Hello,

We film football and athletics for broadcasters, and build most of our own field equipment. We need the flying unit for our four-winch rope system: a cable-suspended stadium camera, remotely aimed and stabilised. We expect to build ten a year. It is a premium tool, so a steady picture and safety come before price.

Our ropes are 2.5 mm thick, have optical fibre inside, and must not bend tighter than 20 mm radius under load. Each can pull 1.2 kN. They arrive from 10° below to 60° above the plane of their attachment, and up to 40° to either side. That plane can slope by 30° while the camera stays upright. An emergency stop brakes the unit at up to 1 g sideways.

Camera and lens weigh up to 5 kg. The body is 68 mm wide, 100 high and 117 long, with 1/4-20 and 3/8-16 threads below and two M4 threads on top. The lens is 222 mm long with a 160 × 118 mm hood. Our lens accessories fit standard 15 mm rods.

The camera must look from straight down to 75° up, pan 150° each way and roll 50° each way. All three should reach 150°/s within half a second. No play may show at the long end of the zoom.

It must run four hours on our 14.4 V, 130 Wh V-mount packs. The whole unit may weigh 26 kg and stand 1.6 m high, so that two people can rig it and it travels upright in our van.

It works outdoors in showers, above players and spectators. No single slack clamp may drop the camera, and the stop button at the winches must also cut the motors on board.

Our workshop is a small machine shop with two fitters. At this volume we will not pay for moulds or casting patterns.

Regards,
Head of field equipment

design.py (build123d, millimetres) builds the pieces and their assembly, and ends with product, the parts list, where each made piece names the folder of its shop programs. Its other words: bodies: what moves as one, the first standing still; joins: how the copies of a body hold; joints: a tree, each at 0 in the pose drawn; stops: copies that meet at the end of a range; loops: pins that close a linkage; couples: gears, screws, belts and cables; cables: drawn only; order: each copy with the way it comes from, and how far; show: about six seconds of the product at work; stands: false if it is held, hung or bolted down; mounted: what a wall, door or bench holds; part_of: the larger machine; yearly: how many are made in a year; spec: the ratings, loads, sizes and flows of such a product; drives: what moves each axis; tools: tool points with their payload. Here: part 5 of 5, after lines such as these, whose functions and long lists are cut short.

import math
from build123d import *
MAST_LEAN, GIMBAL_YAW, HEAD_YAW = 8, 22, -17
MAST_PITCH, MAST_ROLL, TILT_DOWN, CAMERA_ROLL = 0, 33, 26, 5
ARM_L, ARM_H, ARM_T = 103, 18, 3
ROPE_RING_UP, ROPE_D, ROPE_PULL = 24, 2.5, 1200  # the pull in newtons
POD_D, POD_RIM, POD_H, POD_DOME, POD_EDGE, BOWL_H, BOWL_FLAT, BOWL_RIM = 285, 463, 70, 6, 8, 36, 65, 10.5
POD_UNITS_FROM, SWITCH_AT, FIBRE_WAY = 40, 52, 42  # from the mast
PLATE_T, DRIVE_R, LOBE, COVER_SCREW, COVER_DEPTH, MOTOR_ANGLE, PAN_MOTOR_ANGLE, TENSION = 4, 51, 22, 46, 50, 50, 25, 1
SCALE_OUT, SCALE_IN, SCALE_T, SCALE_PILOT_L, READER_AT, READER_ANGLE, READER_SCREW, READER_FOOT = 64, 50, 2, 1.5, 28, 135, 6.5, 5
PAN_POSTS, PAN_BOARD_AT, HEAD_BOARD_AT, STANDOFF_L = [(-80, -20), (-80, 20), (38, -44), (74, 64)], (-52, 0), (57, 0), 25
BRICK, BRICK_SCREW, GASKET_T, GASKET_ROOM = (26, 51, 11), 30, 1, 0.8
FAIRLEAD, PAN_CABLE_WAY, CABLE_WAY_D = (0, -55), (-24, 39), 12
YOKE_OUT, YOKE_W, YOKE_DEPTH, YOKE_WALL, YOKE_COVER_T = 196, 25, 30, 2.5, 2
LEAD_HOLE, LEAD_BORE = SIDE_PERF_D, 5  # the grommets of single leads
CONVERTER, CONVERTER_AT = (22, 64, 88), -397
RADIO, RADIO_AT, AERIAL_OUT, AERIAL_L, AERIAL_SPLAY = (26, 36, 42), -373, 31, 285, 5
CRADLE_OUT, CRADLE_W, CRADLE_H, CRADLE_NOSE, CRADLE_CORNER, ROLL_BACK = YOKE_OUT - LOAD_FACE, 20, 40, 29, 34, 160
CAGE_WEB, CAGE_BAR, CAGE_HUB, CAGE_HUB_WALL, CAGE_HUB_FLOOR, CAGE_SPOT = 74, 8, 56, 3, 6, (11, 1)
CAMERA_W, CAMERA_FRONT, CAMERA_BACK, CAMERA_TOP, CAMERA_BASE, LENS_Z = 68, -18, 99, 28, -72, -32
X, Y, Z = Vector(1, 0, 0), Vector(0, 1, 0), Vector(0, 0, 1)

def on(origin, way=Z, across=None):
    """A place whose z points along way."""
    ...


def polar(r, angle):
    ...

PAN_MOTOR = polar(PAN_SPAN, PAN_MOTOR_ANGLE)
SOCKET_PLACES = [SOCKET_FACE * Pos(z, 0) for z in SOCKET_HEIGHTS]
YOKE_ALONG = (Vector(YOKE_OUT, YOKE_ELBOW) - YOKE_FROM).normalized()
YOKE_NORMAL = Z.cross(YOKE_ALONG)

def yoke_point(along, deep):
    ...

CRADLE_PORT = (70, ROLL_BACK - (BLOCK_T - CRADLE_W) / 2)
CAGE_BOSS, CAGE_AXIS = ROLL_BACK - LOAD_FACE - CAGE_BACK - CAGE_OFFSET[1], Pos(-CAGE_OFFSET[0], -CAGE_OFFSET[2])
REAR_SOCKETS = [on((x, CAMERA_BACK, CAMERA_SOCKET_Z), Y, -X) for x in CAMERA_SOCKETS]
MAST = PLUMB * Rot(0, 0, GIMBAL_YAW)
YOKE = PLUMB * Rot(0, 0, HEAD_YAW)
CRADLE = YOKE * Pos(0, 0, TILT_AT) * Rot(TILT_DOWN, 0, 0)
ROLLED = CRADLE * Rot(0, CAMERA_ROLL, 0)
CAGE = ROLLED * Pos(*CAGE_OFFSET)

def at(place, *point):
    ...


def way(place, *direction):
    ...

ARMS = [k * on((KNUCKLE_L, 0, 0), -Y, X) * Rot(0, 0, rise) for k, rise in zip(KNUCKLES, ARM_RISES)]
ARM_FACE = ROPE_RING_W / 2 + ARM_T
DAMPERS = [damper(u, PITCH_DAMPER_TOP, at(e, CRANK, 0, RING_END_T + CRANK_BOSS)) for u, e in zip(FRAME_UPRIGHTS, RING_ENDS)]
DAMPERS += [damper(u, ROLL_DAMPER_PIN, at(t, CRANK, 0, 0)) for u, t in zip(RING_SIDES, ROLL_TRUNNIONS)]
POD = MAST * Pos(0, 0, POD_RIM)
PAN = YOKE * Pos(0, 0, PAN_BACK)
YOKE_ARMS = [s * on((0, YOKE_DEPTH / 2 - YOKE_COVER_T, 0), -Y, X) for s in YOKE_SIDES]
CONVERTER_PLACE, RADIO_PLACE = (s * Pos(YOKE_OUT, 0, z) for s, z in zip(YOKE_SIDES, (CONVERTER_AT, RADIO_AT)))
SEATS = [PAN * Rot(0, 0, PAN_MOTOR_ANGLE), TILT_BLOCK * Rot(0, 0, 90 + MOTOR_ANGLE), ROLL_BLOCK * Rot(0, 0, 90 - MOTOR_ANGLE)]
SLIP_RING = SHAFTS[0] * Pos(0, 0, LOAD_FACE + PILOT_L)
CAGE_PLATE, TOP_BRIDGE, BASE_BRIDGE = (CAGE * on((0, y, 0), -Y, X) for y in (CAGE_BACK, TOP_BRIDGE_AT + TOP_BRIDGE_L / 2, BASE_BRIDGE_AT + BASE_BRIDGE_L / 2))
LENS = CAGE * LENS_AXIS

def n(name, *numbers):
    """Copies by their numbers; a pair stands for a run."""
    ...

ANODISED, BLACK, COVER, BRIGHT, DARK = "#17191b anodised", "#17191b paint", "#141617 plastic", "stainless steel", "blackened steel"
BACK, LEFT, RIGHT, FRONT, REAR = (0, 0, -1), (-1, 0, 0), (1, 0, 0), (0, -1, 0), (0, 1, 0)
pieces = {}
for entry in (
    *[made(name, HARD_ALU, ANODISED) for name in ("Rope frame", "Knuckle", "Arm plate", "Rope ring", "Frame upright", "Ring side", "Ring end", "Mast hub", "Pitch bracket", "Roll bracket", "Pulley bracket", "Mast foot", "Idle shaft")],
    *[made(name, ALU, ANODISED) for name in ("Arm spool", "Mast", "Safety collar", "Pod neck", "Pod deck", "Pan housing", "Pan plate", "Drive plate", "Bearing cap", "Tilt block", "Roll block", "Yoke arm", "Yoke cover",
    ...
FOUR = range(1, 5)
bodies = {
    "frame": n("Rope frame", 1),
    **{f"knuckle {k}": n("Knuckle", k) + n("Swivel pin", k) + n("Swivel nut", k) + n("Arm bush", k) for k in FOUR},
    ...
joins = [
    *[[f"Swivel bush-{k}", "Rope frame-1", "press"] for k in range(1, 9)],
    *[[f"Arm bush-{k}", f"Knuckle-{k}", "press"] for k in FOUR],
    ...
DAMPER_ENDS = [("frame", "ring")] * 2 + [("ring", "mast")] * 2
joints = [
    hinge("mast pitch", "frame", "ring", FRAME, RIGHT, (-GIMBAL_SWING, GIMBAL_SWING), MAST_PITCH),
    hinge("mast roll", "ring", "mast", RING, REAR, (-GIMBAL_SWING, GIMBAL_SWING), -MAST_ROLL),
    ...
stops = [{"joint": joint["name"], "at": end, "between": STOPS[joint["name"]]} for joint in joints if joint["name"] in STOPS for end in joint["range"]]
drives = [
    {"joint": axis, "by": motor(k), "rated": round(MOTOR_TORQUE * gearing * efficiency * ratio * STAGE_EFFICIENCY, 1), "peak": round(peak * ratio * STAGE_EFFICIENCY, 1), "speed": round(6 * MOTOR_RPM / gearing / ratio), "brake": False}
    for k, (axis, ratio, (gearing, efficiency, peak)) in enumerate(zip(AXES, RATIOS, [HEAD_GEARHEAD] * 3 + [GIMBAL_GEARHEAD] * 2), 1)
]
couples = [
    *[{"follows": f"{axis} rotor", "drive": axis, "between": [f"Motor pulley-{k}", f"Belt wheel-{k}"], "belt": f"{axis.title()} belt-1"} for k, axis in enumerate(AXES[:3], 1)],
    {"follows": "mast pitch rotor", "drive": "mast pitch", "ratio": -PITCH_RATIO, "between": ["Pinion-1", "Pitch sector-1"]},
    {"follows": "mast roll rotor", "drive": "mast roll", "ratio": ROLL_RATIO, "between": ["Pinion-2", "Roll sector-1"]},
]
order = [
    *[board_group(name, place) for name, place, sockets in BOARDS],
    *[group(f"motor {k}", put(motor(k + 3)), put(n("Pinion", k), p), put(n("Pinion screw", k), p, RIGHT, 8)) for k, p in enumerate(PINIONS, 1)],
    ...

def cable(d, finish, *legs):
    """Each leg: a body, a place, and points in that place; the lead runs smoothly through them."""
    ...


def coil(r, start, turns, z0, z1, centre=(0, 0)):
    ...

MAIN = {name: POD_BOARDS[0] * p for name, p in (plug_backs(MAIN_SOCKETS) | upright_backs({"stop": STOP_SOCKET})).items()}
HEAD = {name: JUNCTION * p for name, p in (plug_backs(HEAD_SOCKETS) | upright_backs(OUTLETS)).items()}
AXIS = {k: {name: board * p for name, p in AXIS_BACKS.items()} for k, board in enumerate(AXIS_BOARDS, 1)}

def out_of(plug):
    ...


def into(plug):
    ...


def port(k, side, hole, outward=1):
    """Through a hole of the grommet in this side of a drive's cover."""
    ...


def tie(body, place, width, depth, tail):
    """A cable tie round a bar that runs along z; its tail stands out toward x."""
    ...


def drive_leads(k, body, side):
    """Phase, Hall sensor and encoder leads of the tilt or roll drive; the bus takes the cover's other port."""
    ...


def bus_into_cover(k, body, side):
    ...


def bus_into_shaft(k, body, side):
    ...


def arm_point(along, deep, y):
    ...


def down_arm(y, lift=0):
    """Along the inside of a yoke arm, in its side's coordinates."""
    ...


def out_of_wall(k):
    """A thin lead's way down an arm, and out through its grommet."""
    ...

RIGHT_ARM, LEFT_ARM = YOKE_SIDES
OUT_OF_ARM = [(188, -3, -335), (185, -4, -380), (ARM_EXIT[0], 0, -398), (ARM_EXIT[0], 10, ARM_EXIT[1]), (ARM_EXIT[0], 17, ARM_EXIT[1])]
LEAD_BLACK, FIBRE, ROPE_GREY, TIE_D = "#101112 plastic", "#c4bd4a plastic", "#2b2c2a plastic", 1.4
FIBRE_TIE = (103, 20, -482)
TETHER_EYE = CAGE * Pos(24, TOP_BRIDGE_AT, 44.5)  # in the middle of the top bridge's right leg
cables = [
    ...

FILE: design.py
    # trunk and pan housing
    cable(5, LEAD_BLACK, ("mast", *out_of(MAIN["trunk"])), ("mast", POD, (45, 66, -17), (35, 58, -27), (40, 11, -25), (32, 2, -21), (27, 0, -20), (8, -2, -23), (-6, -6, -42), (-6.5, -6.5, -56), (-7, -7, -133)), ("mast", MAST, (-5, -9, 110), (-5, -9, 40), (0, 0, -80)), ("mast", SLIP_RING, (0, 0, 1.5))),
    cable(5, LEAD_BLACK, ("yoke", PAN, (0, 0, -28), (0, 6, -33), (1, 20, -33), (-20, 41, -24), (-25, 40.5, -14), (-25, 40.5, 8), (-28, 44, 22), (-8, 44, 44), (37, 31, 51), (53, 23, 41)), ("yoke", *into(HEAD["trunk"]))),
    cable(4, LEAD_BLACK, ("yoke", *out_of(HEAD["pan"])), ("yoke", PAN, (37, 2, 44), (21, -12, 53), (-13, -26, 55), (-49, -45, 48), (-56, -46, 40)), ("yoke", *into(AXIS[1]["bus 1"]))),
    cable(3.5, LEAD_BLACK, ("yoke", *out_of(AXIS[1]["motor"])), ("yoke", PAN, (-56, 45, 38), (-44, 46, 48), (5, 45, 53), (50, 46, 49), (PAN_MOTOR[0] - 20, PAN_MOTOR[1], 45), (PAN_MOTOR[0] - 15, PAN_MOTOR[1], 45))),
    cable(2, "grey plastic", ("yoke", *out_of(AXIS[1]["encoder"])), ("yoke", PAN, (-40, 38, 32), (-24, 36, 15), (-22.3, 36.5, 8), (-22.3, 36.5, -2), (-29, 26, -7), (-31, 16, -6), (*polar(READER_AT + 4, READER_ANGLE + PAN_MOTOR_ANGLE), -6.3))),
    cable(4, LEAD_BLACK, ("yoke", *out_of(HEAD["supply"])), ("yoke", PAN, (45, -23, 40), (14, -42, 36), (-5, -38, 20), (-18, -29, 13), (-35, -16, 11), (PAN_BOARD_AT[0] + BRICK[0] / 2, -13, 11))),
    *[cable(2, "grey plastic", ("yoke", PAN * p, (0, 0, -9), (0, 0, -10)), ("yoke", PAN, *points), ("yoke", *into(HEAD[f"service {k}"])))
      for k, p, points in zip((1, 2), SOCKET_PLACES, ([(64, -27, 17), (67, -11, 26)], [(69, -17, 25)]))],
    # tilt, roll and camera
    cable(4, LEAD_BLACK, ("yoke", *out_of(HEAD["tilt"])), ("yoke", PAN, (40, -10, 41), (7, -35, 45), (-12, -34, 33), (-29, -23, 26), (-49, -9, 25), (-79, 0, 25)),
          ("yoke", LEFT_ARM, *down_arm(-1), *OUT_OF_ARM, (189, 38, -406), (226, 34, -403), (230, 2, -433)), *bus_into_cover(2, "yoke", -1)),
    *drive_leads(2, "yoke", 1),
    cable(4, LEAD_BLACK, *bus_into_shaft(2, "yoke", 1),
          ("cradle", CRADLE, (-165, 0, 0), (-151, 14, 3), (-154, 28, 4), (-153, 34, 4), (-153, 106, 4), (-151, 121, -3), (-122, 146, -3), (-109, 147, -1), (-77, 145, 0), (-CRADLE_PORT[0], CRADLE_PORT[1] - 3, 0), (-CRADLE_PORT[0], CRADLE_PORT[1] + 1, 0),
           (-73, 182, 8), (-60, 204, 67), (1, 194, 70)), *bus_into_cover(3, "cradle", 1)),
    *drive_leads(3, "cradle", -1),
    cable(3, LEAD_BLACK, *bus_into_shaft(3, "cradle", -1), ("cage", CAGE_PLATE * CAGE_AXIS, (0, 0, -CAGE_BOSS), (-14, 0, -LEAD_HOLE), (6 - CAGE_HUB / 2, 0, -LEAD_HOLE), (-CAGE_HUB / 2, 0, -LEAD_HOLE), (-CAGE_HUB / 2 - 2, 0, -LEAD_HOLE), (-44, 18, -9)), ("cage", *into(CAGE * REAR_SOCKETS[0] * Pos(14, 0, 27)))),
    cable(2, LEAD_BLACK, ("cradle", *out_of(AXIS[3]["unit"])), ("cradle", SEATS[2], (24, -34, -40), (0, -35, -43), (-17, -10, -43), (-4, 15, -38), (11, 16, -33), (26, 17, -30)), ("cradle", *port(3, 1, 1)),
          ("cradle", CRADLE, (-1, 187, 73), (3, ROLL_BACK + 4, 84), (3, ROLL_BACK, 84))),
    # lens
    cable(4, LEAD_BLACK, ("yoke", *out_of(HEAD["lens"])), ("yoke", PAN, (77, 4, 27)), ("yoke", RIGHT_ARM, *down_arm(0), *OUT_OF_ARM),
          ("yoke", YOKE, (184, 30, -420), (184, 35, -470), (180, 35, -525), (164, 32, -596), (168, 25, -682), (166, 15, -752), (127, 0, -805), (51, -20, -830)),
          ("cage", YOKE, (-11, -45, -802), (-40, -68, -732), (-49, -78, -670)), ("cage", CAGE, (-52, -100, -90), (-52, -100, -57))),
    cable(2.5, "#6b7470 plastic", ("yoke", CONVERTER_PLACE, (CONVERTER[0] / 2 + 2, 0, -CONVERTER[2] / 2 - 34)), ("yoke", YOKE, (208, 0, -505), (196, -2, -549), (174, -8, -609), (158, -18, -679), (126, -30, -699)),
          ("cage", YOKE, (84, -54, -659), (49, -74, -620)), ("cage", LENS, (30, -42, 92), (24, -33, 86))),
    cable(1.5, LEAD_BLACK, ("yoke", *out_of(HEAD["converter"] * Pos(0, -1, 0))), ("yoke", PAN, (82, 0, 35)), ("yoke", RIGHT_ARM, *out_of_wall(0), (196, 4, -310), (205, 0, -316), (207, 0, -326), (207, 0, -343))),
    cable(1.5, "#8a2320 plastic", ("yoke", *out_of(HEAD["converter"] * Pos(0, 1, 0))), ("yoke", PAN, (81, 0, 32)), ("yoke", RIGHT_ARM, *out_of_wall(1), arm_point(124, -11, -8), arm_point(136, -9, -12), arm_point(150, -5, -12), (203, -10, -322), (207, -10, -343))),
    cable(1.5, "#5a3a30 plastic", ("yoke", *out_of(HEAD["radio"])), ("yoke", PAN, (57, -11, 28), (48, -26, 29), (22, -35, 25), (4, -33, 26), (-29, -22, 29), (-59, -10, 23), (-83, -2, 28)), ("yoke", LEFT_ARM, *out_of_wall(2), (200, 4, -300), (198, -14, -318)),
          ("yoke", RADIO_PLACE, (10, -30, 46), (10, -22, 40), (10, -18, 40), (11, -10, 33), (12, -8, RADIO[2] / 2))),
    cable(3, FIBRE, ("mast", POD, (-50, -30, -6), (-50, -31, -6), (-44, -41, -9), (-32, -39, -22), (*polar(FIBRE_WAY, 225), 2 - BOWL_H)),
          ("mast", MAST, (*polar(34, 240), 380), (*polar(31, 270), 325), (*polar(19, 330), 270), (*polar(17.5, 350), 245), (*polar(18, 15), 224), *coil(18, 60, 8.8, 215, 166), (20, 6, 154), (21, -2, 120), (22, -15, 40), (20, -16, 0), (19, -19, -30)),
          ("mast", YOKE, (34, -10, -64), (22, -26, -71), (-1, -32, -61), (-30, -30, -66), (-43, -16, -90)),
          ("yoke", YOKE, *coil(34, 165, -1.6, -120, -126), (20, -46, -112), (6, -54, -108), (*FAIRLEAD, -124), (*FAIRLEAD, -143), (18, -70, -195), (30, -88, -279), (45, -100, -367), (68, -106, -447), (80, -102, -526), (86, -82, -598), (88, -52, -641)),
          ("cage", YOKE, (101, -20, -593), (110, 6, -523), FIBRE_TIE, (84, 30, -456)), ("cage", *into(CAGE * Pos(CAMERA_W / 2 + 4, 60, CAMERA_TOP + 10)))),
    # ties
    cable(2, "white plastic", ("cage", CAGE, (CAMERA_W / 2, 48, 4)), ("cage", YOKE, FIBRE_TIE)),
    # lens tether: steel wire, clipped round the top bridge's leg, with a noose in the lens's neck
    cable(2, BRIGHT, ("cage", TETHER_EYE, (-1, -23, 0), (-1, -18, 0), *coil(10.3, 200, -0.61, 0, 0), (1, -18, 0), (1, -23, 0)), ("cage", LENS, (*polar(46.5, 65), 148))),
    cable(2, BRIGHT, ("cage", LENS, *[(*polar(43.5, 65 + 15 * k), 153) for k in range(25)])),
    cable(5, BRIGHT, ("cage", TETHER_EYE, (0, -19, 0), (0, -25, 0))),
    cable(4, BRIGHT, ("cage", LENS, (*polar(46.5, 65), 147), (*polar(45.5, 65), 154))),
    cable(2, LEAD_BLACK, ("mast", MAST, *coil(18.8, 350, 3, 242, 248, polar(1.8, 350)))),
    *[tie(f"arm {k}", arm * on((16, 0, 0), X, -Y), ARM_H, 2 * ARM_FACE, 14) for k, arm in zip(FOUR, ARMS)],
    *[tie("yoke", arm * on((*yoke_point(along, YOKE_W / 2), YOKE_DEPTH / 2 - YOKE_COVER_T), YOKE_ALONG, YOKE_NORMAL), YOKE_W, YOKE_DEPTH, 4) for arm in YOKE_ARMS for along in (30, 100)],
]

product = {
    "name": "Cable-suspended stadium camera dolly",
    "yearly": 10,
    "part_of": "four-winch cable camera system",
    "stands": False,
    "mounted": n("Rope frame", 1),  # it hangs by its four rope rings, and the frame finds its own slant
    "pieces": pieces,
    "bodies": bodies,
    "joins": joins,
    "joints": joints,
    "stops": stops,
    "loops": [{"between": [f"damper rod {k}", lower], "at": list(rod.position), "axis": list(way(rod, 0, 0, 1))} for k, (upper, lower), (body, rod) in zip(FOUR, DAMPER_ENDS, DAMPERS)],
    "couples": couples,
    "drives": drives,
    "tools": [{"on": "Camera-1", "at": list(ROLLED.position), "payload_kg": 5}],
    "cables": cables,
    "order": order,
    "show": [
        {"move": {"mast roll": MAST_LEAN, "tilt": -TILT_DOWN, "arm 1": -8, "arm 2": 8, "arm 3": 6, "arm 4": 6}, "seconds": 1},
        {"move": {"pan": 100, "tilt": 20, "mast pitch": 12, "mast roll": 16}, "seconds": 1.5},
        {"move": {"pan": -90, "tilt": 35, "roll": 30, "mast pitch": -12, "mast roll": 22}, "seconds": 2},
        {"move": {"pan": -30, "tilt": -45, "roll": -25, "mast pitch": 0, "mast roll": MAST_LEAN}, "seconds": 1.1},
        {"move": {"pan": 0, "tilt": 0, "roll": 0, "mast roll": 0, "arm 1": 0, "arm 2": 0, "arm 3": 0, "arm 4": 0}, "seconds": 0.8},
    ],
    "spec": {
        "grams": 23000,
        "volts": 28.8,
        "watts": 110,
        "run_hours": 4,
        "loads": [{"on": f"Rope ring-{k}", "newtons": ROPE_PULL, "way": list(way(arm, *RIGHT)), "at": list(at(arm, ARM_L, 0, 0))} for k, arm in zip(FOUR, ARMS)],
    },
}
